Hand-over after visiting the technology teachers' association

They want an Arduino two-wheel robot car with a gripper, as a kit for pupils of 14 and up. The kits they have break, and nobody sells single spares for them. Volume is 5,000 a year.

**What it must do**
- Avoid walls and boxes 100 mm high or more, follow 19 mm dark tape on a pale floor, obey an Android tablet, show arrows and beep.
- Close on a 30 g block, 25 mm wide and 40 mm high, and take it along the floor.
- Drive at 0.3 m/s or more until the cells are due for changing, and climb a 1 in 20 ramp.
- Run 2 h on shop-bought dry cells, with a 6 V drive supply and about 5 W while driving. One switch must stop all movement.
- Take a 20 N push from a hand plugging in wires.

**Limits**
- Storage bay 330 x 175 x 175 mm, with the car fully wired. Mass up to 700 g.
- Dry classrooms, dusty floors.

**What it must fit**
- Uno R3 controller, 68.6 x 53.3 mm. The USB lead must go in with wheels and boards in place.
- The schools' jumper leads: 0.64 mm pins, 2.54 mm pitch.
- The schools' spare wheels and drives. Shaft end: 5.4 mm round, 3.7 mm across flats, 8 mm long. Drive body: 22.4 mm high, with two M3 holes 17.5 mm apart, 20.6 mm from the axle.

**Lessons**
- Pupils open a drive and work out its ratio, so each part inside must be orderable alone.
- A later lesson measures wheel speed. Provide something to read; the reader is not ours.
- Leave spare M3 places for pupils' own additions.

**Money:** works cost of 45 euros at most, cells included.

**Our means:** a general plastics and light-metal firm with turning, milling, sheet cutting and folding, plastic and rubber moulding, die cutting and 3D printing. Regular suppliers do castings, pressings, springs, circuit boards and catalogue electronics.

The designer's answer:

## What the classroom asks of the drive

I plan for 630 g, or 6.2 N. On the 1 in 20 ramp the car needs 0.31 N for the slope and about 0.19 N for rolling (3%). That is 0.25 N a wheel, and on a 32.5 mm radius 8.1 mN·m.

The other load case is the 20 N hand. It can land anywhere on the deck, or wholly over one wheel.

## One deck, with the heavy things below it

Two driven wheels steer by their difference in speed, and a swivel caster carries the tail.

| Choice | Taken | Rejected, and why |
|---|---|---|
| Structure | one 3 mm deck | A second deck of 210 x 100 x 3 mm adds 75 g and covers the wiring that pupils must reach |
| Making the deck | laser-cut sheet | A mould at perhaps 15,000 euros costs 3 euros a kit in the first year and freezes the hole pattern |
| Controller supply | its own 9 V supply | The controller's jack needs 7 V, which four AA cells never give |
| Motor driver | L298N module | A MOSFET bridge wastes less, but this cheap module has screw terminals, catch diodes and a thermal cut-out, and the speed target allows its 2 V loss |
| Gripper | one servo, toothed jaws | A second servo draws another 0.65 A from the cells when stalled: 2.75 A in all, on a 3 A switch |

The 22.4 mm drives lie against the deck's underside, which puts the deck's top 46.7 mm above the floor. The deck is 100 mm wide between the tyres and 151 mm at the bumper, whose tips stand 12.5 mm ahead of the tyres.

With 20 N between axle and caster, 126 mm apart, the wire slots near the rear are the weakest place: 20 x 82 x 44 / 126 = 573 N·mm on 116 mm³, or 4.9 MPa. Even four times that at the slots' corners stays far below the 70 MPa or so at which acrylic breaks.

The controller stands on 16 mm of foam and 1 mm of tape. That lifts a USB plug 10.5 mm high just over the right tyre, with about 0.6 mm to spare. With 10 mm foam the plug would hit the tyre.

## A drive that pupils can open

A complete bought gear motor would be simpler, but its gears are not sold singly. I buy the size 130 motor, the pins and the screws, and make the rest.

The ratio is 27/9 x 30/15 x 30/15 x 36/9 = 48. A right-angle stage lets the motor lie along the car, and three spur stages share two axes 11.25 mm apart. Two screws and a hooked strap open the box.

| Wheel axis | Value |
|---|---|
| Needed on the ramp | 8.1 mN·m |
| Lasting torque, at 0.35 A | 15 mN·m |
| Stalled, behind the driver | 40 mN·m |
| Free speed at 4 V | 160 rpm, 0.54 m/s |

At 4.8 V the cells are due for changing, and 2.8 V reaches the motors. Free speed falls to 112 rpm. Rolling load takes a tenth of that, which leaves 0.34 m/s.

The output gear and the wheel's shaft are one acetal moulding, so torque passes from gear to shaft without a press fit. With 20 N on one wheel, 16.5 mm out from the start of the flats, bending is 330 N·mm on about 10 mm³, or 33 MPa. That is roughly half of acetal's yield. The sharp corner where the flats start adds to it, so it needs a small radius, not in the model yet, and a test. A steel core pin helps there and is not counted. Inside the box that 2 mm pin alone joins the shaft's two halves. The inner bearing's 21 N, 14.1 mm away, bends it with 296 N·mm on 0.79 mm³, or about 380 MPa, so it has to be a hardened pin; the model still says only steel.

## Two supplies and one stop

Four AA cells feed motors, servo and display through a rocker switch, which therefore stops all movement. The worst draw is 2.1 A. The 9 V block feeds controller, sensors and radio, so a stalled motor cannot reset the program. Pulling its barrel plug switches the controller off.

A misplaced wire could short the cells and burn a pupil, so a self-resetting fuse sits in each supply's red lead, right at the cells. A tripped fuse gets hot, hence the sleeve round each. The controller's holds 0.5 A. The drive's holds 2.5 A, above the worst draw; at about 0.05 ohm and 0.6 A it takes 0.03 V of the motors' last 2.8 V, and 0.34 m/s still stands.

- AA cells: 0.9 Ah / 0.45 A = 2 h, with the wheels turning two thirds of the time.
- 9 V block: 0.3 Ah / 0.15 A = 2 h, counted down to 6.6 V, a little under the 7 V that the jack needs. Its fuse, at about 1 ohm, takes another 0.15 V. Down to 7.15 V the block falls short of 2 h, so six AAA cells must replace it; they add about 30 g and need more room on the deck.

## Walls ahead, tape below

An ultrasonic sensor stands in a breadboard at the nose, 66 mm up, ahead of the radio and the buzzer. Two reflex sensors 15.5 mm apart hang under the nose on 25 mm pillars, which puts their lenses 43.7 - 25 - 1.6 - 9 = 8 mm above the floor. The caster's 11 mm pillars would leave them at 22 mm, beyond their usual range of 15 mm.

A 20 N push on the breadboard, 55.5 mm ahead of the axle, is more than the car's weight can hold, and the nose would tip onto these sensors. Two domed skids at the ends of the deck's cross slot catch it first. Their feet are 63.5 mm ahead of the axle and 5.5 mm above the floor, of which the foot of the ramp takes 3.2 mm. With the nose down on them, the sensors still clear the floor by 1.8 mm.

## Gripping from the tail

The nose is full, so the gripper works behind the tail and the car backs up to its load. The servo drives one jaw, and module 2 sectors turn the other. At the rated 0.06 N·m each pad, 47 mm out, presses with 60 / (2 x 47) = 0.64 N. Holding the block's 0.29 N takes a friction of 0.23. On a 25 mm block the pads also stand 15 to 18 degrees open, which alone takes up to 0.32. Together that is about 0.4, which foam should give.

The jaws hang 7.7 mm above the floor. At the foot of the ramp, with the caster swung forward, they need 5.3 mm. Play in the idler jaw can take 1.7 mm, which leaves 0.7 mm.

The gripper plate's front tongue is bent back over it as the display's shelf, so both come off together.

## Materials and processes

| Pieces | Material | Process and what it asks |
|---|---|---|
| Deck, four brackets, gripper plate | acrylic, 3 mm | laser; slots 0.5 mm wider than the sheet; one hot bend in the gripper plate |
| Gearbox case and cover, rims, encoder discs, jaws | ABS | injection moulding; draft on deep faces |
| Pinion, crown, second, third and output gears, inner shaft | acetal | injection moulding; bores pressed on steel held to 1.91 to 1.975 mm |
| Gear pins, core pins | steel | bought, length ±0.1 mm |
| Tyres | natural rubber | compression moulding; segments release the tread |
| Motor straps | PET film | die-cut, bent hot |
| Jaw post | brass | turned |
| Nose skids | acetal | turned |
| Jaw pads, foam block | foam | cut flat |
| Shield, two line sensor boards | FR4 | etched, drilled, soldered |

Motors, caster, servo, switch, fuses, cell holder, controller, driver, display, sensor modules and fasteners are catalogue goods. This serves the cost aim and makes spares easy to find.

## Wires that pupils move

The shield brings each controller pin out beside a supply pin and a ground pin. Its converter makes 5 V from the AA cells for servo, display and driver logic. It can only step down, so near the end of the cells these get a little less than 5 V. Line sensor wires rise through a hatch in the deck, motor wires pass round its edge, and cell wires use a slot. Long loops reach about 155 mm above the floor.

## Building it and taking it apart

1. Build each gearbox and hang it on its brackets. The upper nuts are reached through the deck.
2. Fit line sensors, nose skids, switch, cell holder, driver and caster.
3. Build servo, jaws and display on the gripper plate, slide it in from behind and fix it with two screws.
4. Push on the wheels, stick down foam and controller, stack the shield, add the breadboard with its modules, plug in the wires, then fit cells and 9 V block.

Wheels pull off with about 40 N. The cells come out from below.

## Check against the brief

| Target | Verdict |
|---|---|
| Bay 330 x 175 x 175 mm | met as drawn: 294 x 155 x about 155, jaws shut; to be checked again with the AAA cells, for which 36 mm of length are left |
| 700 g | about 630 g estimated, 660 g with the AAA cells; to be weighed |
| 0.3 m/s | 0.34 by working at the end of the cells, a thin margin; to be tested |
| 1 in 20 ramp | torque met by working: 8.1 of 15 mN·m; the jaws clear the foot of the ramp by only 0.7 mm, to be tested; if they scrape, their paddles and pads must be shorter |
| 2 h, 6 V, 5 W | 6 V met by four 1.5 V cells; 6 x 0.6 + 9 x 0.15 = 5 W while driving; 2 h missed by the 9 V block, which sinks below 7.15 V too soon; whether the AAA cells stay above it for 2 h is to be tested; AA cells 2 h with no slack, to be tested |
| One stop switch | met: both motors and the servo have no other supply |
| 20 N push | missed at the power switch, elsewhere to be tested: pushed at the breadboard or the shield's front pins, the nose dips 5.5 mm and stands on its skids; the breadboard's front row, 6 mm ahead of them, tips the car with 20 x 6 = 120 N·mm, against at least 6.2 x 63.5 = 394 N·mm from its weight. At the power switch 20 N does tip it, over left wheel and caster: 20 x 29 = 580 against at most 6.2 x 58 = 360 N·mm, so the tail needs skids too |
| Walls | to be tested |
| 19 mm tape | to be tested: at 8 mm the sensors hang within their usual range of 15 mm |
| Tablet, arrows, beep | provided; to be tested |
| 30 g block | to be tested with the real foam |
| Uno R3, USB access | 68.6 x 53.3 mm board fits as drawn; USB to be tested: 0.6 mm over the tyre, which sagging foam or a thicker plug would take up; the foam must then be thicker |
| Jumper leads, spare wheels and drives | met as drawn: 0.64 mm pins at 2.54 mm; shaft end 5.4 mm round, 3.7 mm across flats, 8 mm long; body 22.4 mm high, holes 17.5 mm apart and 20.6 mm from the axle |
| Drive opens, single spares | met: two screws and a strap, and each part inside is a piece of its own |
| Wheel speed | a 20-slot disc on each drive; foam covers the openings above, so a reader must come from below |
| Spare M3 places | met: 20 holes, and slots in the bumper |
| Dry classrooms, dusty floors | to be tested: the gears run in a closed box, but caster, reflex sensors and encoder discs lie open |
| 45 euros | not costed; the cut deck and standard modules serve it, but parts, moulds and labour must be added up before release |

Weak spots:
- The range sensor's cans stand 8.7 mm ahead of the bumper and meet a wall first. This stays open: the deck's nose must be lengthened to reach past them.
- The radio shares the controller's serial pins, so its lead to D0 comes out of the breadboard while a program is loaded.

Not yet in the model that follows:
- the AAA cells, which hold up release, as they mend a missed target. The 9 V block stands in a gap of 22 mm between shield and driver, and a holder two cells deep takes about 25 mm. How far the driver and the tail move back, and which way their wires then run, has to be worked out
- skids under the tail, and a deck nose that reaches past the range sensor's cans
- the radius where the shaft's flats start, and a hardened core pin

design.py (build123d, millimetres) builds the pieces and their assembly, and ends with product, the parts list, where each made piece names the folder of its shop programs. Its other words: bodies: what moves as one, the first standing still; joins: how the copies of a body hold; joints: a tree, each at 0 in the pose drawn; holds_by: the pair that keeps a setting, or hand, or load; flexible: thin and springy; stops: copies that meet at the end of a range; couples: gears, screws, belts and cables; rolls: how it runs on the floor; cables: drawn only; order: each copy with the way it comes from, and how far; show: about six seconds of the product at work; along: threaded on before the wire is fixed; yearly: how many are made in a year; spec: the ratings, loads, sizes and flows of such a product; drives: what moves each axis; tools: tool points with their payload; tolerances: datums, sizes and fits that matter, by piece. Part 1 of 3:

FILE: design.py
"""Two-wheel Arduino car with range sensor, line sensors, radio, display and gripper.

The nose points to -y, and +x is the car's own left.
"""
from copy import deepcopy
from functools import cache
from math import acos, copysign, cos, degrees, pi, radians, sin, tan

from build123d import *


# ---- Running gear
TYRE_R, TYRE_W, TRACK = 32.5, 25, 130
AXLE_Y = 7
TREAD_DEPTH, TREAD_PITCHES, TREAD_HALF, CARCASS = 0.9, 24, 9.5, 1.8
TYRE_STRETCH = 0.5  # the beads are moulded 2% under the rim
SHOULDER_BLOCK = [(-4.8, 7.4), (0.9, 7.4), (0.9, 11.8), (-4.8, 11.8)]  # along the road, across
MIDDLE_BLOCK = [(-2.6, 1.1), (3.1, 1.1), (0.9, 5.6), (-4.8, 5.6)]
RIM_R, RIM_W, BEAD_R, BEAD_W, BARREL_R = 25.5, 23.6, 23.8, 21, 22.1
BED_KEY = (2 * BEAD_R + 1.6, 3)  # two ribs across the rim's bed drive the beads
SPOKES, SPOKE_BACK, SPOKE_FACE, SPOKE_DROP, SPOKE_LEAN, SPOKE_BLEND = 5, 5.5, 11.2, 1.6, 8, 2
SPOKE_TIP, SPOKE_TIP_W, SPOKE_TIP_R, VALLEY, VALLEY_R = 23.6, 7.2, 3.8, 11.4, 5  # the star at its back
DISH_R, DISH_FLOOR_R, DISH_FLOOR, DISH_BLEND = 8.4, 3.2, 5.2, 0.8
HUB_D, HUB_END, RIM_WALL, LIP_BLEND = 9, -16.5, 1.6, (1.2, 0.4)  # the lip's inner and outer edge
SOCKET_PLAY, RIB_W, RIB_PITCH, HUB_TIGHT = 0.2, 0.5, 2.2, 0.09  # only four ribs on the socket's flats grip the shaft: on and off with about 40 N
LAND_W, LAND_PLAY = 1, 0.08  # a land on each round side of the socket keeps the wheel square on the shaft
SHAFT_D, SHAFT_FLATS = 5.4, 3.7  # the standard shaft end of TT gear motors
SHAFT_SHOULDER, SHAFT_END = 10.2, 18.2
TIGHT = 0.05  # interference of the pressed plastic seats
SEAT_BAND = (-0.04, 0.025)  # limits of the bores that grip a steel shaft
DRAFT, LEAD_IN = 0.7, 0.3

# ---- Gearbox: x from the axle to the motor, z along the axle
BOX_H, BOX_HALF, BOX_FRONT, BOX_BACK, BOX_CORNER, BOX_WALL = 22.4, 9.2, -11.2, 25.8, 5, 1.3
BULKHEAD, SLEEVE_END, SLEEVE_HALF, BOX_BLEND = 24.2, 36, 8.6, 0.65
MOUNT_X, MOUNT_PITCH, MOUNT_D = 20.6, 17.5, 3.1
CASE_SCREWS, CASE_SCREW_SEAT = [(23.1, 5.5), (23.1, -5.5)], 7
PEGS, PEG_D = [(-8.1, 8.1), (-8.1, -8.1)], 1.6
LUG_X, LUG_W = (30.5, 33.5), 4
MOTOR_D, MOTOR_FLATS, MOTOR_CAN, MOTOR_L, MOTOR_BOSS = 20, 15, 20, 25, 2  # size 130
MOTOR_TAB = (22.5, 6.8, 9)
STRAP_T, STRAP_W, STRAP_START, STRAP_R, STRAP_PLAY = 0.6, 10.6, 27.2, 3, 0.2
MODULE, PRESSURE, BACKLASH = 0.5, 20, 0.05
PINION_Z, CROWN_Z, SMALL_Z, MIDDLE_Z, OUTPUT_Z = 9, 27, 15, 30, 36  # 3 x 2 x 2 x 4 = 48
PINION_SHIFT, SMALL_SHIFT, PINION_TIP = 0.45, 0.2, 2.85
LAST_TIP, LAST_ROOT, OUTPUT_TIP = 2.92, 1.8, 9.33  # long teeth keep the last mesh's contact ratio at 1.1 with all play taken up
CENTRES = MODULE * (SMALL_Z + MIDDLE_Z) / 2
PIN_D, PIN_BORE, GEAR_PIN_L, CORE_PIN_L, JOURNAL_PLAY = 2, 2.15, 18, 24, 0.2
PIN_CUT = 0.1  # both pins end in blind seats, and the core pin's length sets the end play of the shaft and the second gear
CROWN_LEVELS, CROWN_RING, CROWN_TIP = (-4.2, -3, 3.4), (6.6, 7.7), -2  # levels: back, step, end of the pinion
SECOND_LEVELS, THIRD_LEVELS, OUTPUT_LEVELS = (-1.2, 1, 5.3), (3.5, 5, 7.7), (5.5, 7.4, 7.7)
PINION_AT, PINION_L, THRUST_D, END_PLAY = 16.4, 4, 6.8, 0.2
DISC_D, DISC_T, DISC_SLOTS, DISC_AT = 26, 2, 20, -16.8

# ---- Chassis
SHEET = 3
UNDER = TYRE_R + BOX_H / 2
DECK = UNDER + SHEET
PLATE_HALF, NOSE_Y, TAIL_Y, TAIL_CORNER_Y = 50, -68.5, 141.5, 128
BUMPER_TIP, BUMPER_BLEND, BUMPER_SHOULDER = (75.5, -38), (71.2, -47.8), (61, -56.3)
BUMPER_SLOT, CROSS_SLOT_Y, CROSS_SLOT_L, SLOT_W = ((38.6, -55.7), (64, -42)), -56.5, 66, 3.8
WINDOW_X, WINDOW_Y, WINDOW = (25.2, 33.2, 41.2), -36.2, (4.4, 7.6)
SPARE_HOLES = [(60, -51), (54.3, -54.4), (48.3, -57.8), (54.2, -41.2), (25.7, -51), (42.7, -28), (40.5, -22.8)]
REAR_HOLES = [(43, 70), (36, 75), (43, 82)]
WIRE_HOLES, WIRE_HOLE_D = [(33.6, -12), (43, 53), (43, 60)], 4.5
NOSE_HOLE_Y, NOSE_HOLE_D = -39.5, 19
LEAD_SLOT_X, LEAD_SLOT_Y, LEAD_SLOT = 39, (91, 105), (10, 5)
HATCH_Y, HATCH = 22, (13.5, 8.5)  # for the line sensors' wires
SWITCH_AT, SWITCH_HOLE, SWITCH_THROW = (40, 118), (8.5, 13.5), 24  # the panel opening of a KCD11 rocker switch
SWITCH_DEPTH, SWITCH_TAB, SWITCH_TAB_Y = 10, (3.6, 0.6, 4.5), 2.5
M3_CLEAR, M2_CLEAR, M3_HEAD_CLEAR, M3_NUT_H, M2_NUT_H = 3.3, 2.3, 6.2, 2.4, 1.6
BRACKET_W, BRACKET_HEAD, BRACKET_FOOT, BRACKET_FACE = 10, (14, 6), 4, 50.5
SLOT_PLAY, BRACKET_SET = (0.5, 0.3), 0.8  # the sheet's thickness strays, so each head is set down on the deck before its screws are tightened
MOTOR_X = BRACKET_FACE - SHEET - BOX_HALF
BRACKET_X = (MOTOR_X - BOX_HALF - SHEET / 2, MOTOR_X + BOX_HALF + SHEET / 2)
BRACKET_Y = AXLE_Y + MOUNT_X
NUT_WAY, DISC_WAY = (10.5, 14), (8, 22)  # openings for the upper nuts with their spanner, and for the encoder discs
PILLAR_AF, PILLAR_L, DRIVER_PILLAR_L, SENSOR_PILLAR_L = 5, 11, 8, 25
SKID_D, SKID_GAP = 7, 5.5  # the nose skids end lower than the line sensors, yet clear the foot of a 1 in 20 ramp

# ---- Caster, cells and gripper
CASTER_Y, CASTER_HOLES, CASTER_TRAIL, CASTER_T = 121, (30, 23), 12, 1.2
ROLLER_D, ROLLER_W, CASTER_TOP, RACE_Z = 25.6, 13, UNDER - PILLAR_L, 28.3
HOLDER_Y, HOLDER, HOLDER_FLOOR, HOLDER_WALL = 73, (57.2, 61.8, 14.6), 2, 1.2
CELL_D, CELL_L, CELL_BAY, CELL_PITCH, CONTACT_T = 14.3, 50.3, 14.6, 14.9, 0.5  # IEC LR6
JAW_MODULE, JAW_TEETH, JAW_L, JAW_T, JAW_Z, JAW_OPEN = 2, 14, 57, 3, DECK - 13, 45
JAW_X, JAW_Y = JAW_MODULE * JAW_TEETH / 2, 160
PADDLE, PADDLE_Y, JAW_PAD = (2, 17, 26), 47, (16, 24, 3)  # the pads grip from 8 to 32 above the floor
HEEL_W, HEEL_L = 6, 30
SERVO, SERVO_OFFSET, SERVO_SCREWS, SERVO_TAB = (22.8, 12.2), 5.4, 28, 2.5  # MG90S
HORN_SCREWS, HORN_T = 16, 2.5
POST_D, POST_COLLAR, POST_JOURNAL, POST_PLAY, JAW_BORE, WASHER_T = 10, 1.5, 5.8, 0.4, 6, 0.8
GRIPPER_HALF, GRIPPER_Y, GRIPPER_SCREW_X = 31, (103, 171), 26
GRIPPER_TOP = DECK + SHEET

# ---- Electronics
PITCH, POST, BOARD_T, STRIP_H, PIN_UP, PIN_DOWN = 2.54, 0.64, 1.6, 2.5, 6, 3  # 0.1 inch headers
CONTACT = POST - 0.02  # the opening of a sprung contact
PLUG_W, SOCKET_PLUG_L, PIN_PLUG_L, SOCKET_H = 2.4, 14, 12, 8.5
BREAD, BREAD_Y, BREAD_TAPE, BREAD_COLUMNS = (46, 35, 8.5), -48.5, 1, 17
BREAD_TOP = DECK + BREAD_TAPE + BREAD[2]
FOAM_W, FOAM_Y, FOAM_T, UNO_TAPE = 53, (-30.8, 20), 16, 1
UNO_AT = (-35, -31.5, DECK + FOAM_T + UNO_TAPE)  # a USB type B plug, 10.5 high, passes over the right tyre
UNO_TOP = UNO_AT[2] + BOARD_T
UNO_HOLES = [(15.24, 50.8), (66.04, 35.56), (66.04, 7.62)]  # Arduino Uno R3
UNO_ROWS = {"power": (36.83, 2.54, 8), "analogue": (57.15, 2.54, 6), "low": (54.61, 50.8, 8), "high": (30.23, 50.8, 10)}  # centre, pins
SHIELD_AT = (*UNO_AT[:2], UNO_TOP + SOCKET_H + STRIP_H)
SHIELD_OUTLINE = [(14, -3.3), (66, -3.3), (66, 2.5), (68.8, 5.1), (68.8, 38.1), (66, 40.6), (66, 53.3), (14, 53.3)]
SONAR, SONAR_CANS, CAN_D, CAN_L, SONAR_SETBACK = (45, 20, 1.4), 26, 16, 12, 1.3  # HC-SR04
RADIO = (15.5, 35.8, 1.2)  # HC-05
BATTERY, BATTERY_AT, PAD_T = (45.5, 17, 26.5), (1.7, 34, DECK), 1  # IEC 6LR61
BARREL_AT, BARREL_TURN, BARREL_D = (-44, -29), -26, 10.6
DRIVER_AT, DRIVER_SIZE, DRIVER_HOLES = (0, 65.5, DECK + DRIVER_PILLAR_L), 43, 37  # the L298N module
SINK, SINK_BASE, FINS, FIN_T = (23, 16, 25), 3, 6, 1.3  # the fins face the battery
SINK_BACK = SINK[1] - DRIVER_SIZE / 2
CHIP, CHIP_FOOT, CHIP_TAB, CHIP_HOLE, CHIP_ROWS = (20, 4.5, 10.7), 2.8, (1.6, 17.5), 17.5, (4.6, 9.7)  # Multiwatt 15
DRIVER_CAPS, REGULATOR_Y, DIODE_X, DIODE_Y, DIODE_PITCH = (8.7, 9.3), 9.3, 16.5, -7, 3.6
LINE_X, LINE_Y, LINE_BOARD, LINE_HOLE_Y, LINE_HEAD_Y, LINE_HEADER_Y = 7.75, -38, (14, 35.5), 10, -14, 15.7
DISPLAY_X, DISPLAY_BOARD, DISPLAY_EDGE, DISPLAY_CHIP_Y, DISPLAY_HEADER_Y = -3, (32, 50), 3, -20.5, -27
MATRIX_H, MATRIX_GAP, MATRIX_ROWS = 8, 4.2, 24
SHELF_W, SHELF_L, SHELF_TILT = 36, 52.5, 3
FOLD_Y, FOLD_R = 100, 3.5  # the bend that joins the display's shelf to the gripper plate
TERMINAL_PITCH, TERMINAL_H, TERMINAL_DEPTH, TERMINAL_MOUTH = 5, 10, 7.6, 3.6
SPLICE_L = 28
FUSE = (9, 3.5, 16)  # in its sleeve
WIRE_D = 1.4


def grid(columns, rows=1, pitch=PITCH):
    """Pin places about the centre, row by row from the top left."""
    return [((i - (columns - 1) / 2) * pitch, ((rows - 1) / 2 - j) * pitch) for j in range(rows) for i in range(columns)]


def corners(wide, long, y=0):
    return [(sx * wide / 2, y + sy * long / 2) for sy in (-1, 1) for sx in (-1, 1)]


def both_sides(points):
    return [(side * x, y) for x, y in points for side in (-1, 1)]


# Leaded parts: their pins and the drill for them
LEADS = {
    "Header 4x3": (grid(4, 3), 1), "Header 6x3": (grid(6, 3), 1), "Header 6": (grid(6), 1), "Header 4": (grid(4), 1),
    "Stacking header 6": (grid(6), 1), "Stacking header 8": (grid(8), 1), "Angled header": (grid(4), 1),
    "Box header 14": (grid(7, 2), 1), "Box header 6": (grid(3, 2), 1), "Radio socket": (grid(6), 1), "Power jumper": (grid(2), 1),
    "Terminal 2": (grid(2, 1, TERMINAL_PITCH), 1.3), "Terminal 3": (grid(3, 1, TERMINAL_PITCH), 1.3),
    "Reset button": (corners(6.5, 4.5), 1.1), "Reflex sensor": (corners(5.5, PITCH), 1),
}
# Reference: part, x, y, turn on its board
SHIELD_PARTS = {
    "J1": ("Stacking header 6", UNO_ROWS["power"][0] + PITCH, UNO_ROWS["power"][1], 0),
    "J2": ("Stacking header 6", *UNO_ROWS["analogue"][:2], 0),
    "J3": ("Stacking header 8", *UNO_ROWS["low"][:2], 0),
    "J4": ("Stacking header 8", UNO_ROWS["high"][0] + PITCH, UNO_ROWS["high"][1], 0),
    **{f"J{5 + k}": ("Header 4x3", 21.9 + 12 * k, 33.5, 0) for k in range(4)},
    "J9": ("Header 6x3", 35.3, 19.1, 0),
    "J10": ("Header 4", 52.6, 20, 0), "J11": ("Header 4", 52.6, 14.4, 0), "J12": ("Header 4", 59.6, -1, 0),
    "J13": ("Header 6", 36.2, -1, 0), "J14": ("Header 6", 66.6, 20, 90), "J15": ("Radio socket", 63, 20, 90),
    "J16": ("Box header 14", 35.6, 43.9, 0), "J17": ("Box header 6", 56.8, 43.9, 0),
    "J18": ("Terminal 2", 19, 2.3, -90), "J19": ("Power jumper", 21, 9.8, 0), "SW1": ("Reset button", 19.6, 17, 90),
}
DRIVER_PARTS = {
    "J1": ("Terminal 3", 7.9, 17.5, 180), "J2": ("Terminal 2", -17.5, 7, -90), "J3": ("Terminal 2", 17.5, 7, 90),
    "J4": ("Header 6", -7.5, 19.3, 0),
}
LINE_PARTS = {"U2": ("Reflex sensor", 0, LINE_HEAD_Y, 0), "J1": ("Angled header", 0, LINE_HEADER_Y, 0)}


def seat(part):
    """Where a leaded part stands on its board."""
    name, x, y, turn = part
    return Pos(x, y) * Rot(0, 0, turn) * (Rot(180, 0, 0) if name.startswith("Stacking") else Pos(0, 0, BOARD_T))


def pads(part):
    name, x, y, turn = part
    return [tuple((Pos(x, y) * Rot(0, 0, turn) * Pos(*pin)).position)[:2] for pin in LEADS[name][0]]


# ---------------------------------------------------------------- features

LOW = (Align.CENTER, Align.CENTER, Align.MIN)
CUT = Mode.SUBTRACT


def brick(x, y, z, mode=Mode.ADD):
    """A block between limits; a single number is a width about zero."""
    x, y, z = ((-v / 2, v / 2) if isinstance(v, (int, float)) else v for v in (x, y, z))
    with Locations((x[0], y[0], z[0])):
        Box(x[1] - x[0], y[1] - y[0], z[1] - z[0], align=Align.MIN, mode=mode)


def rounds(d, z0, z1, at=((0, 0),), mode=Mode.ADD, draft=0, plane=Plane.XY):
    """Bosses or holes of diameter d at z0, which narrow toward z1 by the draft."""
    end = d - 2 * abs(z1 - z0) * tan(radians(draft))
    low, high = (d, end) if z1 > z0 else (end, d)
    with Locations(*[plane.location * Pos(x, y, min(z0, z1)) for x, y in at]):
        if draft:
            Cone(low / 2, high / 2, abs(z1 - z0), align=LOW, mode=mode)
        else:
            Cylinder(d / 2, abs(z1 - z0), align=LOW, mode=mode)


def bore(d, mouth, end, at=((0, 0),)):
    """A straight hole with a lead-in chamfer at its mouth."""
    rounds(d, mouth, end, at, CUT)
    rounds(d + 2 * LEAD_IN, mouth, mouth + copysign(LEAD_IN, end - mouth), at, CUT, 45)


def posts(at, z0, z1, mode=Mode.ADD, size=POST):
    with Locations(*[(x, y, z0) for x, y in at]):
        Box(size, size, z1 - z0, align=LOW, mode=mode)


def section(points, plane=Plane.XZ):
    with BuildSketch(plane) as sketch:
        with BuildLine():
            Polyline(*points, close=True)
        make_face()
    return sketch.sketch


def double_d(d, flats, plane):
    with BuildSketch(plane) as sketch:
        Circle(d / 2)
        Rectangle(d + 1, flats, mode=Mode.INTERSECT)
    return sketch.sketch


def polar(r, angle):
    return r * cos(angle), r * sin(angle)


def half_tooth(r, teeth, shift, module=MODULE, backlash=BACKLASH):
    """Half the angle that an involute tooth takes up at radius r."""
    pitch_r, alpha = module * teeth / 2, radians(PRESSURE)
    here = acos(min(1, pitch_r * cos(alpha) / r))
    thickness = module * (pi / 2 + 2 * shift * tan(alpha)) - backlash
    return thickness / (2 * pitch_r) + (tan(alpha) - alpha) - (tan(here) - here)


def gear_outline(teeth, shift, z=0, tip=None, root=None, phase=0, module=MODULE, backlash=BACKLASH):
    """Involute spur teeth, the first on +x, or phase pitches further round."""
    pitch_r = module * teeth / 2
    root, tip = root or pitch_r - module * (1.25 - shift), tip or pitch_r + module * (1 + shift)
    start = max(root, pitch_r * cos(radians(PRESSURE)))
    flank = [(r, half_tooth(r, teeth, shift, module, backlash)) for r in (start, (start + tip) / 2, tip)]
    with BuildSketch() as tooth:
        with BuildLine():
            for side in (-1, 1):
                ThreePointArc(*[polar(r, side * half) for r, half in flank])
            ThreePointArc(*[polar(tip, side * flank[2][1]) for side in (-1, 0, 1)])
            Polyline(*[polar(r, side * flank[0][1]) for r, side in ((start, -1), (root - module / 2, -1), (root - module / 2, 1), (start, 1))])
        make_face()
    with BuildSketch(Plane.XY.offset(z)) as sketch:
        with PolarLocations(0, teeth, start_angle=360 * phase / teeth):
            add(tooth.sketch)
        Circle(root)
    return sketch.sketch


# ---------------------------------------------------------------- chassis

LINE_HOLES = both_sides([(LINE_X, LINE_Y + LINE_HOLE_Y)])
SKIDS = both_sides([((CROSS_SLOT_L - SLOT_W) / 2, CROSS_SLOT_Y)])  # at the ends of the cross slot, beside the breadboard
DRIVER_POSTS = corners(DRIVER_HOLES, DRIVER_HOLES, DRIVER_AT[1])
CASTER_POSTS = corners(*CASTER_HOLES, CASTER_Y)
GRIPPER_SCREWS = both_sides([(GRIPPER_SCREW_X, CASTER_Y)])
HOLDER_SCREWS = [(0, HOLDER_Y + side * CELL_PITCH) for side in (-1, 1)]
SERVO_X = JAW_X - SERVO_OFFSET
SERVO_HOLES = [(SERVO_X + side * SERVO_SCREWS / 2, JAW_Y) for side in (-1, 1)]


def make_chassis_plate():
    flip = lambda p: (-p[0], p[1])
    with BuildPart() as plate:
        with BuildSketch() as outline:
            with BuildLine():
                ThreePointArc(flip(BUMPER_SHOULDER), (0, NOSE_Y), BUMPER_SHOULDER)
                for side in (lambda p: p, flip):
                    ThreePointArc(side(BUMPER_SHOULDER), side(BUMPER_BLEND), side(BUMPER_TIP))
                    Polyline(side(BUMPER_TIP), side((PLATE_HALF, BUMPER_TIP[1])), side((PLATE_HALF, TAIL_CORNER_Y)))
                ThreePointArc((PLATE_HALF, TAIL_CORNER_Y), (0, TAIL_Y), (-PLATE_HALF, TAIL_CORNER_Y))
            make_face()
            fillet(outline.vertices().filter_by(lambda v: abs(v.Y - BUMPER_TIP[1]) < 0.01), 1)
            fillet(outline.vertices().filter_by(lambda v: abs(v.Y - TAIL_CORNER_Y) < 0.01), 3)
            # bumper slots, windows and spare holes
            for ends in (BUMPER_SLOT, [flip(p) for p in BUMPER_SLOT]):
                SlotCenterPoint((Vector(ends[0]) + Vector(ends[1])) / 2, ends[1], SLOT_W, mode=CUT)
            with Locations((0, CROSS_SLOT_Y)):
                SlotOverall(CROSS_SLOT_L, SLOT_W, mode=CUT)
            with Locations(*both_sides([(x, WINDOW_Y) for x in WINDOW_X])):
                Rectangle(*WINDOW, mode=CUT)
            with Locations(*both_sides(SPARE_HOLES + REAR_HOLES), *LINE_HOLES, *DRIVER_POSTS, *HOLDER_SCREWS, *CASTER_POSTS, *GRIPPER_SCREWS):
                Circle(M3_CLEAR / 2, mode=CUT)
            with Locations(*both_sides(WIRE_HOLES)):
                Circle(WIRE_HOLE_D / 2, mode=CUT)
            with Locations((0, NOSE_HOLE_Y)):
                Circle(NOSE_HOLE_D / 2, mode=CUT)
            # ways for the wires
            with Locations(*both_sides([(LEAD_SLOT_X, y) for y in LEAD_SLOT_Y])):
                RectangleRounded(*LEAD_SLOT, 1, mode=CUT)
            with Locations((0, HATCH_Y)):
                RectangleRounded(*HATCH, 1, mode=CUT)
            with Locations(SWITCH_AT):
                RectangleRounded(*SWITCH_HOLE, 0.5, mode=CUT)
            # slots and notches for the brackets, with room for the upper nuts
            with Locations(*both_sides([(x, BRACKET_Y) for x in BRACKET_X])):
                Rectangle(SHEET + SLOT_PLAY[0], BRACKET_W + SLOT_PLAY[1], mode=CUT)
            with Locations(*both_sides([(BRACKET_X[0] - SHEET / 2 - NUT_WAY[0] / 2, BRACKET_Y)])):
                RectangleRounded(*NUT_WAY, 0.5, mode=CUT)
            # cross-shaped openings over the encoder discs
            with Locations(*both_sides([(MOTOR_X + DISC_AT - 0.5, AXLE_Y)])):
                RectangleRounded(*DISC_WAY, 1, mode=CUT)
                Rectangle(13, 7, mode=CUT)
        extrude(amount=SHEET)
    return plate.part


def make_motor_bracket():
    """T bracket; its origin lies between the two screw holes."""
    shoulder, foot = DECK - TYRE_R, -MOUNT_PITCH / 2 - BRACKET_FOOT
    with BuildPart() as bracket:
        with BuildSketch() as outline:
            with Locations((0, foot)):
                Rectangle(BRACKET_W, shoulder - foot, align=(Align.CENTER, Align.MIN))
            with Locations((0, shoulder)):
                Rectangle(*BRACKET_HEAD, align=(Align.CENTER, Align.MIN))
            levels = outline.vertices().group_by(Axis.Y)
            fillet(levels[0] + levels[-1], 1.5)
            with Locations((0, MOUNT_PITCH / 2), (0, -MOUNT_PITCH / 2)):
                SlotCenterToCenter(BRACKET_SET, M3_CLEAR, rotation=90, mode=CUT)
        extrude(amount=SHEET)
    return bracket.part


def make_pillar(length=PILLAR_L):
    with BuildPart() as pillar:
        with BuildSketch():
            RegularPolygon(PILLAR_AF / 2, 6, major_radius=False)
        extrude(amount=length)
        rounds(3, 0, length, mode=CUT)  # M3 through
    return pillar.part


def make_nose_skid():
    """A post with a domed foot, which hangs from z = 0 and catches the nose when a hand pushes it down."""
    with BuildPart() as skid:
        rounds(SKID_D, SKID_GAP - UNDER, 0)
        fillet(skid.edges().sort_by(Axis.Z)[0], SKID_D / 2 - 0.5)
        rounds(3, 0, -8, mode=CUT)  # M3
    return skid.part


def make_foam_block():
    with BuildPart() as foam:
        with BuildSketch():
            with Locations((0, sum(FOAM_Y) / 2)):
                RectangleRounded(FOAM_W, FOAM_Y[1] - FOAM_Y[0], 1.5)
            with Locations((0, FOAM_Y[0])):  # clears the line sensors' screws
                RectangleRounded(2 * LINE_X + 8, 14, 2, mode=CUT)
        extrude(amount=FOAM_T)
    return foam.part


def make_uno_tape():
    with BuildPart() as tape:
        brick(FOAM_W - 3, FOAM_Y, (0, UNO_TAPE))
    return tape.part


# ---------------------------------------------------------------- wheels (z along the axle, + outward)

def spoke_angles():
    """One spoke points to the nose."""
    return [pi + 2 * pi * k / SPOKES for k in range(SPOKES)]


def spoke_face(under=0):
    """All that lies behind the crowned face of the star, or so far under it."""
    face, edge = SPOKE_FACE - under, SPOKE_TIP + 1
    with BuildSketch(Plane.XZ) as side:
        with BuildLine():
            TangentArc((0, face), (edge, face - SPOKE_DROP), tangent=(1, 0))
            Polyline((edge, face - SPOKE_DROP), (edge, 0), (0, 0), (0, face))
        make_face()
    return side.sketch


def dish(under=0):
    """The bowl in the middle of the star, or the back of its wall."""
    floor, rim = (DISH_FLOOR_R + under / 4, DISH_FLOOR - under), (DISH_R + under, SPOKE_FACE + 0.2)
    with BuildSketch(Plane.XZ) as side:
        with BuildLine():
            TangentArc(floor, rim, tangent=(1, 0.15))
            Polyline(rim, (0, rim[1]), (0, floor[1]), floor)
        make_face()
    return side.sketch


def spoke_star():
    step = 2 * pi / SPOKES
    half = SPOKE_TIP_W / 2 / SPOKE_TIP
    with BuildPart() as star:
        with BuildSketch(Plane.XY.offset(SPOKE_BACK)) as points:
            Polygon(*[polar(r, at + a) for at in spoke_angles() for r, a in ((SPOKE_TIP, -half), (SPOKE_TIP, half), (VALLEY, step / 2))], align=None)
            fillet(points.vertices().sort_by_distance((0, 0, 0))[:SPOKES], VALLEY_R)
            fillet(points.vertices().sort_by_distance((0, 0, 0))[-2 * SPOKES:], SPOKE_TIP_R)
        extrude(amount=SPOKE_FACE + 0.5 - SPOKE_BACK, taper=SPOKE_LEAN)
        revolve(spoke_face(), Axis.Z, mode=Mode.INTERSECT)
        fillet(star.faces().filter_by(GeomType.SPHERE).face().outer_wire().edges(), SPOKE_BLEND)
    return star.part


def spoke_pockets(grow=0):
    """The star is hollow from behind: a pocket in each spoke, and a groove round the bowl."""
    with BuildPart() as pockets:
        with BuildSketch(Plane.XY.offset(SPOKE_BACK)) as outline:
            with PolarLocations(0, SPOKES, start_angle=180):
                Polygon((6, -4.4 - grow), (11, -4.4 - grow), (20.6 + grow, -2.2 - grow), (20.6 + grow, 2.2 + grow), (11, 4.4 + grow), (6, 4.4 + grow), align=None)
        extrude(amount=SPOKE_FACE - SPOKE_BACK, taper=SPOKE_LEAN)
        revolve(spoke_face(RIM_WALL - grow), Axis.Z, mode=Mode.INTERSECT)
        rounds(2 * (VALLEY - 0.5 + grow), SPOKE_BACK, SPOKE_FACE - 3 + grow, draft=SPOKE_LEAN)
        revolve(dish(RIM_WALL - grow), Axis.Z, mode=CUT)
    return pockets.part


def make_rim():
    half, bead, bowl_back = RIM_W / 2, BEAD_W / 2, DISH_FLOOR - RIM_WALL
    with BuildPart() as rim:
        # barrel with a lip at each side and a ledge behind the spokes
        revolve(section([(BARREL_R + 0.3, -half), (RIM_R, -half), (RIM_R, -bead - 0.2), (BEAD_R, -bead), (BEAD_R, bead),
                         (RIM_R, bead + 0.2), (RIM_R, half), (BARREL_R, half), (BARREL_R - 0.1, SPOKE_BACK + 1.6),
                         (BARREL_R - 2, SPOKE_BACK + 1.4), (BARREL_R - 2.1, SPOKE_BACK), (BARREL_R, SPOKE_BACK)]), Axis.Z)
        for edge, blend in zip(rim.edges().group_by(Axis.Z)[-1].sort_by(SortBy.RADIUS), LIP_BLEND):
            fillet(edge, blend)
        for x in ((BEAD_R - 0.5, BED_KEY[0] / 2), (-BED_KEY[0] / 2, 0.5 - BEAD_R)):
            brick(x, BED_KEY[1], BEAD_W + 0.4)
        # five broad, rounded spokes
        add(spoke_star())
        revolve(dish(RIM_WALL) & spoke_face(RIM_WALL), Axis.Z)
        add(spoke_pockets(), mode=CUT)
        # hub with five gussets behind the bowl
        rounds(HUB_D, DISH_FLOOR, HUB_END, draft=DRAFT)
        for at in spoke_angles():
            turn = Rot(0, 0, degrees(at))
            loft([turn * section([(3.5, -w), (r, -w), (r, w), (3.5, w)], Plane.XY.offset(z)) for z, r, w in ((SPOKE_FACE - 3, 8.8, 0.65), (-5, 4.6, 0.45))])
        # the empty bowl, with a soft edge
        revolve(dish(), Axis.Z, mode=CUT)
        fillet(rim.edges().filter_by(lambda e: e.is_closed and e.length < 2 * pi * (DISH_R + 1)).sort_by(Axis.Z)[-1], DISH_BLEND)
        # socket for the shaft, whose end stops on its floor
        socket = HUB_END + SHAFT_END - SHAFT_SHOULDER
        extrude(double_d(SHAFT_D + 2 * SOCKET_PLAY, SHAFT_FLATS + SOCKET_PLAY, Plane.XY.offset(HUB_END)), amount=socket - HUB_END, taper=0.6, mode=CUT)
        with BuildSketch(Plane.XY.offset(HUB_END)):
            with Locations(*both_sides([((SHAFT_D + LAND_PLAY + 1) / 2, 0)])):
                Rectangle(1, LAND_W)
            with Locations(*corners(RIB_PITCH, SHAFT_FLATS - HUB_TIGHT + 1)):
                Rectangle(RIB_W, 1)
        extrude(amount=socket - HUB_END)
        rounds(SHAFT_D + 0.8, HUB_END, HUB_END + 1.4, mode=CUT, draft=45)
        rounds(SHAFT_FLATS - 0.2, socket, bowl_back, mode=CUT, draft=DRAFT)
    return rim.part


def tyre_skin(crown):
    """Section of the tyre as if solid, with its crown at that radius."""
    half, bead, shoulder, grip = TYRE_W / 2, BEAD_W / 2, crown - 1, BEAD_R - TYRE_STRETCH
    with BuildSketch(Plane.XZ) as skin:
        with BuildLine():
            Spline((shoulder, -TREAD_HALF), (crown, 0), (shoulder, TREAD_HALF))
            for s in (-1, 1):
                wall, lip = (shoulder - 2.4, s * (half - 0.1)), (RIM_R + 0.1, s * RIM_W / 2)
                ThreePointArc((shoulder, s * TREAD_HALF), (shoulder - 0.8, s * (TREAD_HALF + 1.8)), wall)
                ThreePointArc(wall, (RIM_R + 1.8, s * half), lip)
                Polyline(lip, (RIM_R + 0.1, s * (bead + 0.2)), (grip, s * bead))
            Line((grip, -bead), (grip, bead))
        make_face()
    return skin.sketch


def tyre_hollow():
    inside, mouth = TYRE_R - TREAD_DEPTH - CARCASS, BEAD_W / 2 - 2
    with BuildSketch(Plane.XZ) as hollow:
        with BuildLine():
            Spline((inside - 0.8, -mouth), (inside, 0), (inside - 0.8, mouth))
            for s in (-1, 1):
                ThreePointArc((inside - 0.8, s * mouth), (inside - 2.5, s * (mouth + 1.3)), (RIM_R - 0.5, s * mouth))
                Line((RIM_R - 0.5, s * mouth), (BARREL_R, s * mouth))
            Line((BARREL_R, -mouth), (BARREL_R, mouth))
        make_face()
    return hollow.sketch


def make_tyre():
    # one pitch of the tread: two shoulder blocks and a chevron of two slanted ones
    blocks = [[(y, s * z) for y, z in block] for s in (1, -1) for block in (SHOULDER_BLOCK, MIDDLE_BLOCK)]
    with BuildPart() as pitch:
        for block in blocks:
            extrude(section(block, Plane.YZ.offset(TYRE_R - 4)), amount=5, dir=(1, 0, 0))
        revolve(tyre_skin(TYRE_R), Axis.Z, mode=Mode.INTERSECT)
    with BuildPart() as tyre:
        revolve(tyre_skin(TYRE_R - TREAD_DEPTH), Axis.Z)
        add([deepcopy(pitch.part).rotate(Axis.Z, 360 * k / TREAD_PITCHES) for k in range(TREAD_PITCHES)])
        revolve(tyre_hollow(), Axis.Z, mode=CUT)
        brick(*BED_KEY, TYRE_W, CUT)
    return tyre.part


# ---------------------------------------------------------------- gearbox

def sleeve(d, half, start, end, lean):
    """Half a flat-sided tube along x; the face at its start leans by the draft, the one at its end by lean."""
    with BuildPart() as solid:
        extrude(section([(start - half * tan(radians(DRAFT)), 0), (end, 0), (end - half * tan(radians(lean)), half), (start, half)]), amount=d, both=True)
        rounds(d, start - 1, end + 1, mode=Mode.INTERSECT, plane=Plane.YZ)
    return solid.part


def box_outline(inset, back):
    with BuildSketch() as outline:
        with Locations((BOX_FRONT + inset, 0)):
            Rectangle(back - BOX_FRONT - inset, BOX_H - 2 * inset, align=(Align.MIN, Align.CENTER))
        fillet(outline.vertices().group_by(Axis.X)[0], BOX_CORNER - inset)
    return outline.sketch


def shell_skin():
    """Outside of either shell, with the seam on z = 0."""
    with BuildPart() as skin:
        extrude(box_outline(0, BOX_BACK), amount=BOX_HALF, taper=DRAFT)
        fillet(skin.faces().sort_by(Axis.Z)[-1].edges(), 0.4)
        add(sleeve(BOX_H - 0.2, SLEEVE_HALF, BULKHEAD, SLEEVE_END, 3))
        extrude(section([(x, s * LUG_W / 2) for x, s in zip((*LUG_X, *LUG_X[::-1]), (-1, -1, 1, 1))], Plane.XY.offset(SLEEVE_HALF)), amount=1.1, taper=DRAFT)
    return skin.part


def gear_room():
    """The room between the walls, the screw blocks and the pegs' bosses, with all its corners rounded."""
    with BuildPart() as room:
        with BuildSketch() as outline:
            add(box_outline(BOX_WALL, BULKHEAD))
            for s in (-1, 1):
                Polygon(*[(18, s * BOX_H), (18, s * 6.8), (21.2, s * 3.5), (BOX_BACK, s * 3.5), (BOX_BACK, s * BOX_H)][::s], align=None, mode=CUT)
            with Locations(*PEGS):
                Circle(PEG_D / 2 + 0.95, mode=CUT)
            fillet(outline.vertices().filter_by(lambda v: v.X > CENTRES), BOX_BLEND + 0.2)
            offset(amount=-BOX_BLEND - 0.15)
            offset(amount=BOX_BLEND + 0.15)
        extrude(amount=BOX_HALF - BOX_WALL, taper=DRAFT)
        fillet(room.faces().sort_by(Axis.Z)[-1].edges(), BOX_BLEND)
    return room.part


@cache
def shell():
    """What the two shells share: gear room, motor pocket, journal and mounting holes."""
    room = BOX_HALF - BOX_WALL
    with BuildPart() as part:
        add(shell_skin())
        add(gear_room(), mode=CUT)
        add(sleeve(MOTOR_D + 0.1, MOTOR_FLATS / 2 + 0.05, BOX_BACK + 0.1, SLEEVE_END + 2, 0), mode=CUT)
        rounds(6.2, BULKHEAD - 1, BOX_BACK + 1, mode=CUT, plane=Plane.YZ)
        bore(SHAFT_D + JOURNAL_PLAY, room, BOX_HALF)
        rounds(MOUNT_D + 0.2, 0, BOX_HALF, [(MOUNT_X, s * MOUNT_PITCH / 2) for s in (-1, 1)], CUT, 0.6)
    return part.part


def make_gearbox_case():
    """The inner shell, which carries the gear pin and takes the screws."""
    room = BOX_HALF - BOX_WALL
    with BuildPart() as case:
        add(shell())
        rounds(4.6, END_PLAY - CROWN_LEVELS[0], room + 0.2, [(CENTRES, 0)], draft=-DRAFT)
        fillet(case.edges().filter_by(GeomType.CIRCLE).filter_by(lambda e: (e.arc_center - Vector(CENTRES, 0, room)).length < 0.01), BOX_BLEND)
        bore(PIN_D - TIGHT / 2, END_PLAY - CROWN_LEVELS[0], room, [(CENTRES, 0)])
        rounds(1.35, 0, 6.5, CASE_SCREWS, CUT)
        bore(PEG_D + 0.1, 0, 3, PEGS)
        brick((BOX_FRONT - 5, BOX_FRONT + 0.5), 5, (0, 2.4))
        rounds(2.6, 0, 2.4, [(BOX_FRONT - 2.4, 0)], CUT)
    return case.part


def make_gearbox_cover():
    with BuildPart() as cover:
        add(shell())
        rounds(4.2, BOX_HALF, BOX_HALF + 2.1, [(CENTRES, 0)], draft=2)
        bore(PIN_D + 0.05, BOX_HALF - BOX_WALL, BOX_HALF + 1.1, [(CENTRES, 0)])
        rounds(2.1, 0, CASE_SCREW_SEAT, CASE_SCREWS, CUT, DRAFT)
        rounds(3.5, CASE_SCREW_SEAT, BOX_HALF, CASE_SCREWS, CUT)
        rounds(PEG_D, 0, -2.4, PEGS, draft=3)
    return cover.part


def make_motor_pinion():
    with BuildPart() as pinion:
        extrude(gear_outline(PINION_Z, PINION_SHIFT, tip=PINION_TIP), amount=PINION_L)
        bore(PIN_D - TIGHT, PINION_L, 0)
    return pinion.part


def crown_tooth(r):
    """At each radius a face gear's tooth is the rack that rolls on the pinion there."""
    rolling, root = r * PINION_Z / CROWN_Z, CROWN_LEVELS[1]
    slope = tan(acos(MODULE * PINION_Z / 2 * cos(radians(PRESSURE)) / rolling))
    middle = pi * r / CROWN_Z - rolling * half_tooth(rolling, PINION_Z, PINION_SHIFT) - BACKLASH
    foot, top = (middle - (z + rolling) * slope for z in (root, CROWN_TIP))
    return section([(-foot, root), (foot, root), (top, CROWN_TIP), (-top, CROWN_TIP)], Plane.YZ.offset(r))


def make_crown_gear():
    back, step, end = CROWN_LEVELS
    with BuildPart() as tooth:
        loft([crown_tooth(r) for r in (CROWN_RING[0], sum(CROWN_RING) / 2, CROWN_RING[1])])
    with BuildPart() as gear:
        rounds(2 * CROWN_RING[1] + 0.2, back, step)
        add([deepcopy(tooth.part).rotate(Axis.Z, 360 * (k + 0.5) / CROWN_Z) for k in range(CROWN_Z)])
        extrude(gear_outline(SMALL_Z, SMALL_SHIFT, step), amount=end - step)
        bore(PIN_BORE, back, end)
    return gear.part


def compound_gear(levels, phase, teeth, shift, tip=None, root=None):
    back, step, end = levels
    with BuildPart() as gear:
        extrude(gear_outline(MIDDLE_Z, -SMALL_SHIFT, back, phase=phase), amount=step - back)
        extrude(gear_outline(teeth, shift, step, tip, root), amount=end - step)
        bore(PIN_BORE, back, end)
    return gear.part


def make_second_gear():
    return compound_gear(SECOND_LEVELS, 0, SMALL_Z, SMALL_SHIFT)


def make_third_gear():
    return compound_gear(THIRD_LEVELS, 0.5, PINION_Z, PINION_SHIFT, LAST_TIP, LAST_ROOT)


def shaft_end(start):
    """Journal, two flats, a lead-in and a hole that cores the tip."""
    with BuildPart() as end:
        rounds(SHAFT_D, start, SHAFT_END)
        chamfer(end.edges().sort_by(Axis.Z)[-1], 0.4)
        for y in ((SHAFT_FLATS / 2, SHAFT_D), (-SHAFT_D, -SHAFT_FLATS / 2)):
            brick(2 * SHAFT_D, y, (SHAFT_SHOULDER, SHAFT_END), CUT)
        rounds(1.8, SHAFT_END, CORE_PIN_L / 2 + 1.4, mode=CUT, draft=DRAFT)
    return end.part


def make_output_gear():
    back, face, thrust = OUTPUT_LEVELS
    with BuildPart() as gear:
        extrude(gear_outline(OUTPUT_Z, -PINION_SHIFT, back, OUTPUT_TIP), amount=face - back)
        rounds(THRUST_D, face, thrust)
        add(shaft_end(thrust))
        bore(PIN_D - TIGHT, back, CORE_PIN_L / 2)
    return gear.part


def make_inner_shaft():
    """The second shaft end, pressed on the core pin; the second gear runs against it."""
    start, thrust = END_PLAY - SECOND_LEVELS[0], OUTPUT_LEVELS[2]
    with BuildPart() as shaft:
        rounds(THRUST_D, thrust - 1.5, thrust)
        rounds(SHAFT_D, thrust - 1.5, start, draft=2)
        add(shaft_end(thrust))
        bore(PIN_D - TIGHT, start, CORE_PIN_L / 2)
        rounds(PIN_D + 0.1, start, start + 4, mode=CUT, draft=1)
    return shaft.part


def make_encoder_disc():
    with BuildPart() as disc:
        with BuildSketch():
            Circle(DISC_D / 2)
            with PolarLocations(DISC_D / 2 - 3.2, DISC_SLOTS):
                Rectangle(3.4, 1.3, mode=CUT)
        extrude(amount=DISC_T)
        extrude(double_d(SHAFT_D - TIGHT, SHAFT_FLATS - TIGHT, Plane.XY), amount=DISC_T, mode=CUT)
    return disc.part


STRAP_BACK = BOX_BACK + 0.1 + MOTOR_L + MOTOR_BOSS
STRAP_WINDOW, STRAP_HOLE = (LUG_X[1] - LUG_X[0] + STRAP_PLAY, LUG_W + 2 * STRAP_PLAY), 4


def make_motor_strap():
    with BuildPart() as strap:
        with BuildSketch(Plane.XZ) as side:
            for grow, mode in ((STRAP_T, Mode.ADD), (0, CUT)):
                with Locations((STRAP_BACK - 40, 0)):
                    RectangleRounded(80 + 2 * grow, 2 * (SLEEVE_HALF + grow), STRAP_R + grow, mode=mode)
            with Locations((STRAP_START, 0)):
                Rectangle(200, 40, align=(Align.MAX, Align.CENTER), mode=CUT)
        extrude(amount=STRAP_W / 2, both=True)
        brick((LUG_X[0], LUG_X[0] + STRAP_WINDOW[0]), STRAP_WINDOW[1], 40, CUT)
        rounds(STRAP_HOLE, STRAP_BACK - 1, STRAP_BACK + 1, mode=CUT, plane=Plane.YZ)
    return strap.part


# The size 130 motor: its face on z = 0, its shaft along +z
def make_motor_can():
    with BuildPart() as can:
        extrude(double_d(MOTOR_D, MOTOR_FLATS, Plane.XY), amount=-MOTOR_CAN)
        fillet(can.faces().sort_by(Axis.Z)[-1].edges(), 0.8)
        rounds(6, 0, 1.6)
        rounds(13.2, -MOTOR_CAN, -1, mode=CUT)  # bore of the magnets
        rounds(PIN_D + 0.05, -1, 1.6, mode=CUT)
    return can.part


def make_motor_cap():
    with BuildPart() as cap:
        extrude(double_d(MOTOR_D, MOTOR_FLATS, Plane.XY.offset(-MOTOR_CAN)), amount=MOTOR_CAN - MOTOR_L)
        fillet(cap.faces().sort_by(Axis.Z)[0].edges(), 1)
        rounds(10, -MOTOR_L - MOTOR_BOSS, -MOTOR_L)
        rounds(9, 1 - MOTOR_L, -MOTOR_CAN, mode=CUT)
        rounds(PIN_D + 0.05, -MOTOR_L - MOTOR_BOSS, 0, mode=CUT)
        for s in (-1, 1):  # solder tabs
            with Locations((s * MOTOR_TAB[1], MOTOR_TAB[2], -MOTOR_TAB[0])):
                Box(0.4, 4, 2, align=(Align.CENTER, Align.MAX, Align.CENTER))
    return cap.part


def make_motor_rotor():
    with BuildPart() as rotor:
        rounds(PIN_D, -MOTOR_L - MOTOR_BOSS - 0.8, 9.5)
        rounds(12.6, -15, -5)  # armature
        rounds(10, -18, -2.5)  # windings
        rounds(4, 1.2 - MOTOR_L, -1.2)  # commutator and thrust sleeve
    return rotor.part


# ---------------------------------------------------------------- caster (origin on the floor under the swivel)

def make_caster_flange():
    under, wide, long = CASTER_TOP - CASTER_T, CASTER_HOLES[0] + 8, CASTER_HOLES[1] + 8
    with BuildPart() as flange:
        with BuildSketch(Plane.XY.offset(under)):
            RectangleRounded(wide, long, 3.5)
            with Locations(*both_sides([(wide / 2 + 28.5, 0)])):
                Circle(30, mode=CUT)
        extrude(amount=CASTER_T)
        revolve(section([(0, under), (14.5, under), (12.2, RACE_Z), (2.5, RACE_Z), (2.5, RACE_Z - 1.5),
                         (4.5, RACE_Z - 1.5), (4, RACE_Z - 2.6), (0, RACE_Z - 2.6)]), Axis.Z)
        rounds(26, CASTER_TOP, RACE_Z + CASTER_T, mode=CUT, draft=28)
        rounds(M3_CLEAR, under, CASTER_TOP, corners(*CASTER_HOLES), CUT)
    return flange.part


def make_caster_fork():
    top, axle, crown, inner = RACE_Z - 0.1, ROLLER_D / 2, 12.6, ROLLER_W / 2 + 1.5
    with BuildPart() as fork:
        for grow, high, mode in ((CASTER_T, top, Mode.ADD), (0, top - CASTER_T - 0.1, CUT)):
            with BuildSketch(Plane.XY.offset(axle - 5)):
                Circle(crown - CASTER_T + grow)
                with Locations((0, CASTER_TRAIL)):
                    Rectangle(2 * (inner + grow), 20 - 2 * grow)
            extrude(amount=high - axle + 5, mode=mode)
        with BuildSketch(Plane.YZ) as side:
            Polygon((-crown - 1, top), (-crown - 1, top - 3), (-2, top - 6), (CASTER_TRAIL - 2.5, axle - 4),
                    (CASTER_TRAIL + 4.5, axle - 4), (CASTER_TRAIL + 3, axle + 6), (crown - 2, top), align=None)
        extrude(amount=20, both=True, mode=Mode.INTERSECT)
        rounds(5.2, top - 2, top, mode=CUT)
        rounds(4, -inner - 1, inner + 1, [(CASTER_TRAIL, axle)], plane=Plane.YZ)
        for s in (-1, 1):  # rivet heads and spacers of the axle
            rounds(6.4, s * (inner + CASTER_T), s * (inner + CASTER_T + 1), [(CASTER_TRAIL, axle)], draft=40, plane=Plane.YZ)
            rounds(6, s * (ROLLER_W / 2 + 0.2), s * inner, [(CASTER_TRAIL, axle)], plane=Plane.YZ)
    return fork.part


def make_caster_roller():
    with BuildPart() as roller:
        Cylinder(ROLLER_D / 2, ROLLER_W)
        fillet(roller.edges().filter_by(GeomType.CIRCLE), 2.5)
        Hole(2.1)
    return roller.part


# ---------------------------------------------------------------- cells (the holder's back on z = 0)

CELL_Y = [y for y, _ in grid(4, 1, CELL_PITCH)]
CELL_Z = -HOLDER_FLOOR - CELL_D / 2
CELL_END = HOLDER[0] / 2 - HOLDER_WALL


def make_cell_holder():
    """Its two fixing holes lie between the cells."""
    holes = [(x, y - HOLDER_Y) for x, y in HOLDER_SCREWS]
    with BuildPart() as holder:
        brick(HOLDER[0], HOLDER[1], (-HOLDER[2], 0))
        fillet(holder.edges().filter_by(Axis.Z), 1.5)
        brick(2 * CELL_END, HOLDER[1] - 2 * HOLDER_WALL, (-HOLDER[2], CELL_Z - 3), CUT)
        rounds(CELL_BAY, -CELL_END, CELL_END, [(y, -HOLDER_FLOOR - CELL_BAY / 2) for y in CELL_Y], CUT, plane=Plane.YZ)
        for s in (-1, 1):  # seats of the contacts' rivets
            rounds(3.2, s * HOLDER[0] / 2, s * CELL_END, [(y, CELL_Z) for y in CELL_Y], CUT, 25, Plane.YZ)
        rounds(M3_HEAD_CLEAR, -HOLDER[2], -HOLDER_FLOOR, holes, CUT)
        rounds(M3_CLEAR, -HOLDER_FLOOR, 0, holes, CUT)
    return holder.part


def make_holder_spring():
    with BuildPart() as spring:
        rounds(8, 0, 2 * CELL_END - CELL_L - CONTACT_T, draft=25)
        rounds(6.8, 0, 2 * CELL_END - CELL_L - CONTACT_T, mode=CUT, draft=25)
        rounds(8, 0, 0.3)
        rounds(3.2, -HOLDER_WALL, 0, draft=25)
    return spring.part

def make_holder_contact():
    with BuildPart() as contact:
        rounds(6, 0, CONTACT_T)
        rounds(3.2, CONTACT_T + HOLDER_WALL, CONTACT_T, draft=25)
    return contact.part


def make_cell():
    with BuildPart() as cell:
        rounds(CELL_D, 0, CELL_L - 1.2)
        chamfer(cell.edges().filter_by(GeomType.CIRCLE), 0.4)
        rounds(5.1, CELL_L - 1.2, CELL_L)
    return cell.part


def make_switch():
    """KCD11, its bezel on z = 0; a sprung barb at each end catches under the deck."""
    wide, end = SWITCH_HOLE[0] - 0.3, SWITCH_HOLE[1] / 2 - 0.1
    with BuildPart() as switch:
        brick(10.4, 15, (0, 1.6))
        chamfer(switch.faces().sort_by(Axis.Z)[-1].edges(), 0.5)
        brick(wide, 2 * (end - 1.4), (-SWITCH_DEPTH, 0))
        for s in (-1, 1):
            barb = [(end - 1.4, -SWITCH_DEPTH), (end - 0.4, -SWITCH_DEPTH), (end + 0.6, -SHEET), (end, -SHEET), (end, -0.5), (end - 0.7, -0.5), (end - 0.7, -8), (end - 1.4, -8)]
            extrude(section([(s * y, z) for y, z in barb], Plane.YZ), amount=2.5, both=True)
            with Locations((0, s * SWITCH_TAB_Y)):
                brick(*SWITCH_TAB[:2], (-SWITCH_DEPTH - SWITCH_TAB[2], -SWITCH_DEPTH))
        rounds(9.8, -3.4, 3.4, mode=CUT, plane=Plane.YZ)
    return switch.part


def make_switch_rocker():
    with BuildPart() as rocker:
        rounds(9.6, -3.3, 3.3, plane=Plane.YZ)
        rounds(24, -4, 4, [(0, 14.4)], CUT, plane=Plane.YZ)
    return rocker.part


def make_battery():
    with BuildPart() as battery:
        brick(BATTERY[0], BATTERY[1], (0, BATTERY[2]))
        fillet(battery.edges().filter_by(Axis.X), 2.5)
        rounds(6, -BATTERY[0] / 2 - 2.5, 0, [(0, BATTERY[2] / 2 + s * 6.35) for s in (-1, 1)], plane=Plane.YZ)
    return battery.part


def make_battery_clip():
    face = -BATTERY[0] / 2 - 0.3
    with BuildPart() as clip:
        with BuildSketch(Plane.YZ.offset(face)):
            with Locations((0, BATTERY[2] / 2)):
                SlotOverall(BATTERY[2] - 0.5, 13, rotation=90)
        extrude(amount=-4)
        fillet(clip.faces().sort_by(Axis.X)[0].edges(), 1)
        rounds(6, face - 2.2, face, [(0, BATTERY[2] / 2 + s * 6.35) for s in (-1, 1)], CUT, plane=Plane.YZ)
    return clip.part


def make_battery_pad():
    with BuildPart() as pad:
        brick(38, 12, (0, PAD_T))
    return pad.part


def make_barrel_plug():
    """Along z from the end at which its leads come in."""
    r = BARREL_D / 2
    with BuildPart() as plug:
        ribs = [p for k in range(5) for p in ((3 + 0.35 * k, 1.8 * k), (3 + 0.35 * k, 1.8 * k + 1.1), (2.4 + 0.35 * k, 1.8 * k + 1.1), (2.4 + 0.35 * k, 1.8 * k + 1.8))]
        rings = [p for z in (13, 14.5, 16) for p in ((r, z), (r - 0.3, z + 0.3), (r, z + 0.6))]
        revolve(section([(0, 0), *ribs, (4.8, 9), (r, 12), *rings, (r, 22), (4.4, 24), (0, 24)]), Axis.Z)
    return plug.part


def make_barrel_sleeve():
    with BuildPart() as barrel:
        rounds(5.5, 24, 33.5)  # DC plug 5.5 x 2.1
        rounds(2.1, 25, 33.5, mode=CUT)
    return barrel.part


# ---------------------------------------------------------------- gripper

DISPLAY_HOLES = corners(*(size - 2 * DISPLAY_EDGE for size in DISPLAY_BOARD), (DISPLAY_BOARD[0] - DISPLAY_BOARD[1]) / 2)
SHELF_MIDDLE = SHELF_L - DISPLAY_BOARD[0] / 2  # from the fold to the middle of the LED block
SHELF = Pos(DISPLAY_X, FOLD_Y, SHEET + FOLD_R) * Rot(SHELF_TILT, 0, 0) * Pos(0, 0, FOLD_R)


def gripper_base():
    """What lies flat on the deck, up to the fold."""
    with BuildSketch() as base:
        with Locations((0, sum(GRIPPER_Y) / 2)):
            RectangleRounded(2 * GRIPPER_HALF, GRIPPER_Y[1] - GRIPPER_Y[0], 6)
        with Locations((DISPLAY_X, FOLD_Y)):
            Rectangle(SHELF_W, CASTER_Y - FOLD_Y, align=(Align.CENTER, Align.MIN))
        fillet(base.vertices().filter_by(lambda v: abs(v.Y - GRIPPER_Y[0]) < 0.01 and abs(v.X - DISPLAY_X) < SHELF_W / 2 + 0.01), SHEET / 2)
        with Locations(*GRIPPER_SCREWS, (-JAW_X, JAW_Y)):
            Circle(M3_CLEAR / 2, mode=CUT)
        with Locations(*CASTER_POSTS):  # round the heads of the caster's screws, which locate the plate
            Circle(M3_HEAD_CLEAR / 2, mode=CUT)
        with Locations((SERVO_X, JAW_Y)):
            RectangleRounded(SERVO[0] + 0.4, SERVO[1] + 0.4, 0.5, mode=CUT)
            SlotCenterToCenter(SERVO_SCREWS, M2_CLEAR, mode=CUT)
    return base.sketch


def display_shelf():
    """From the end of the fold backward."""
    with BuildSketch() as shelf:
        Rectangle(SHELF_W, SHELF_L, align=(Align.CENTER, Align.MIN))
        fillet(shelf.vertices().group_by(Axis.Y)[-1], 2)
        with Locations(*[(x, y + SHELF_MIDDLE) for x, y in DISPLAY_HOLES]):
            Circle(M2_CLEAR / 2, mode=CUT)
    return shelf.sketch


def make_gripper_plate():
    """Its front tongue is bent back over it while hot, and is the thin, tilted shelf of the display."""
    with BuildPart() as plate:
        extrude(gripper_base(), amount=SHEET)
        revolve(plate.faces().sort_by(Axis.Y)[0], Axis((0, FOLD_Y, SHEET + FOLD_R), (-1, 0, 0)), 180 - SHELF_TILT)
        extrude(SHELF * display_shelf(), amount=SHEET)
    return plate.part


def jaw(side):
    """A finger along +y, with a paddle that hangs from its tip and a toothed sector. Both face the other jaw, on the +x side if side is 1."""
    root, face = JAW_MODULE * (JAW_TEETH / 2 - 1.25), JAW_X - JAW_PAD[2]
    phase = 0 if side < 0 else 0.5
    reach = [pi * a / JAW_TEETH for a in ((-7, -2, 3) if side < 0 else (-6, -1, 4))]
    finger = [(-9, 5), (-13, 24), (-7, 40), (5, JAW_L), (face, JAW_L), (face, PADDLE_Y - PADDLE[1] / 2 - 1), (2, 33), (-3, 24), (4, 9)]
    with BuildPart() as part:
        with BuildSketch() as outline:
            Polygon(*[(side * x, y) for x, y in finger][::-side], align=None)
            fillet(outline.vertices().filter_by(lambda v: 20 < v.Y < 42 and side * v.X < face - 1), 8)
            fillet(outline.vertices().group_by(Axis.Y)[-1], 1)
            Circle(root)
            wedge = [(0, 0), *[(side * 40 * cos(a), 40 * sin(a)) for a in reach]]
            add(gear_outline(JAW_TEETH, 0, phase=phase, module=JAW_MODULE, backlash=0.2) & section(wedge[::side], Plane.XY))
        extrude(amount=JAW_T)
        with BuildSketch():
            with Locations((side * (face - PADDLE[0] / 2), PADDLE_Y)):
                Rectangle(*PADDLE[:2])
        extrude(amount=-PADDLE[2], taper=DRAFT)
    return part.part


HORN_HOLES = [(0, s * HORN_SCREWS / 2) for s in (-1, 1)]
POST_L = DECK - JAW_Z + POST_PLAY / 2
JAW_HUB_L = POST_L - POST_COLLAR - POST_PLAY


def make_servo_jaw():
    """Fully open, its heel meets the caster's left rear pillar, with the sectors still in mesh."""
    pillar_side = JAW_X - CASTER_HOLES[0] / 2 - PILLAR_AF / 2 / cos(pi / 6)
    with BuildPart() as part:
        add(jaw(-1))
        with BuildSketch(Plane.XY.rotated((0, 0, JAW_OPEN))):
            with Locations((-pillar_side, 0)):
                RectangleRounded(HEEL_W, HEEL_L, 1.5, align=(Align.MIN, Align.MAX))
        extrude(amount=JAW_T)
        rounds(5, 0, JAW_T, mode=CUT)
        rounds(M2_CLEAR, 0, JAW_T, HORN_HOLES, CUT)
    return part.part


def make_idler_jaw():
    """Its long hub keeps the finger level within 1.5 degrees."""
    with BuildPart() as part:
        add(jaw(1))
        rounds(POST_D, JAW_T, JAW_HUB_L, draft=DRAFT)
        rounds(JAW_BORE, JAW_HUB_L, 0, mode=CUT, draft=-0.5)
    return part.part


def make_jaw_pad():
    with BuildPart() as pad:
        with BuildSketch():
            Rectangle(*JAW_PAD[:2])
        extrude(amount=JAW_PAD[2])
    return pad.part


def make_jaw_post():
    with BuildPart() as post:
        rounds(POST_JOURNAL, 0, POST_L - POST_COLLAR)
        rounds(POST_D, POST_L - POST_COLLAR, POST_L)
        levels = post.edges().filter_by(GeomType.CIRCLE).group_by(Axis.Z)
        chamfer(levels[0] + levels[-1], LEAD_IN)
        rounds(3, 0, POST_L, mode=CUT)  # M3 through
    return post.part
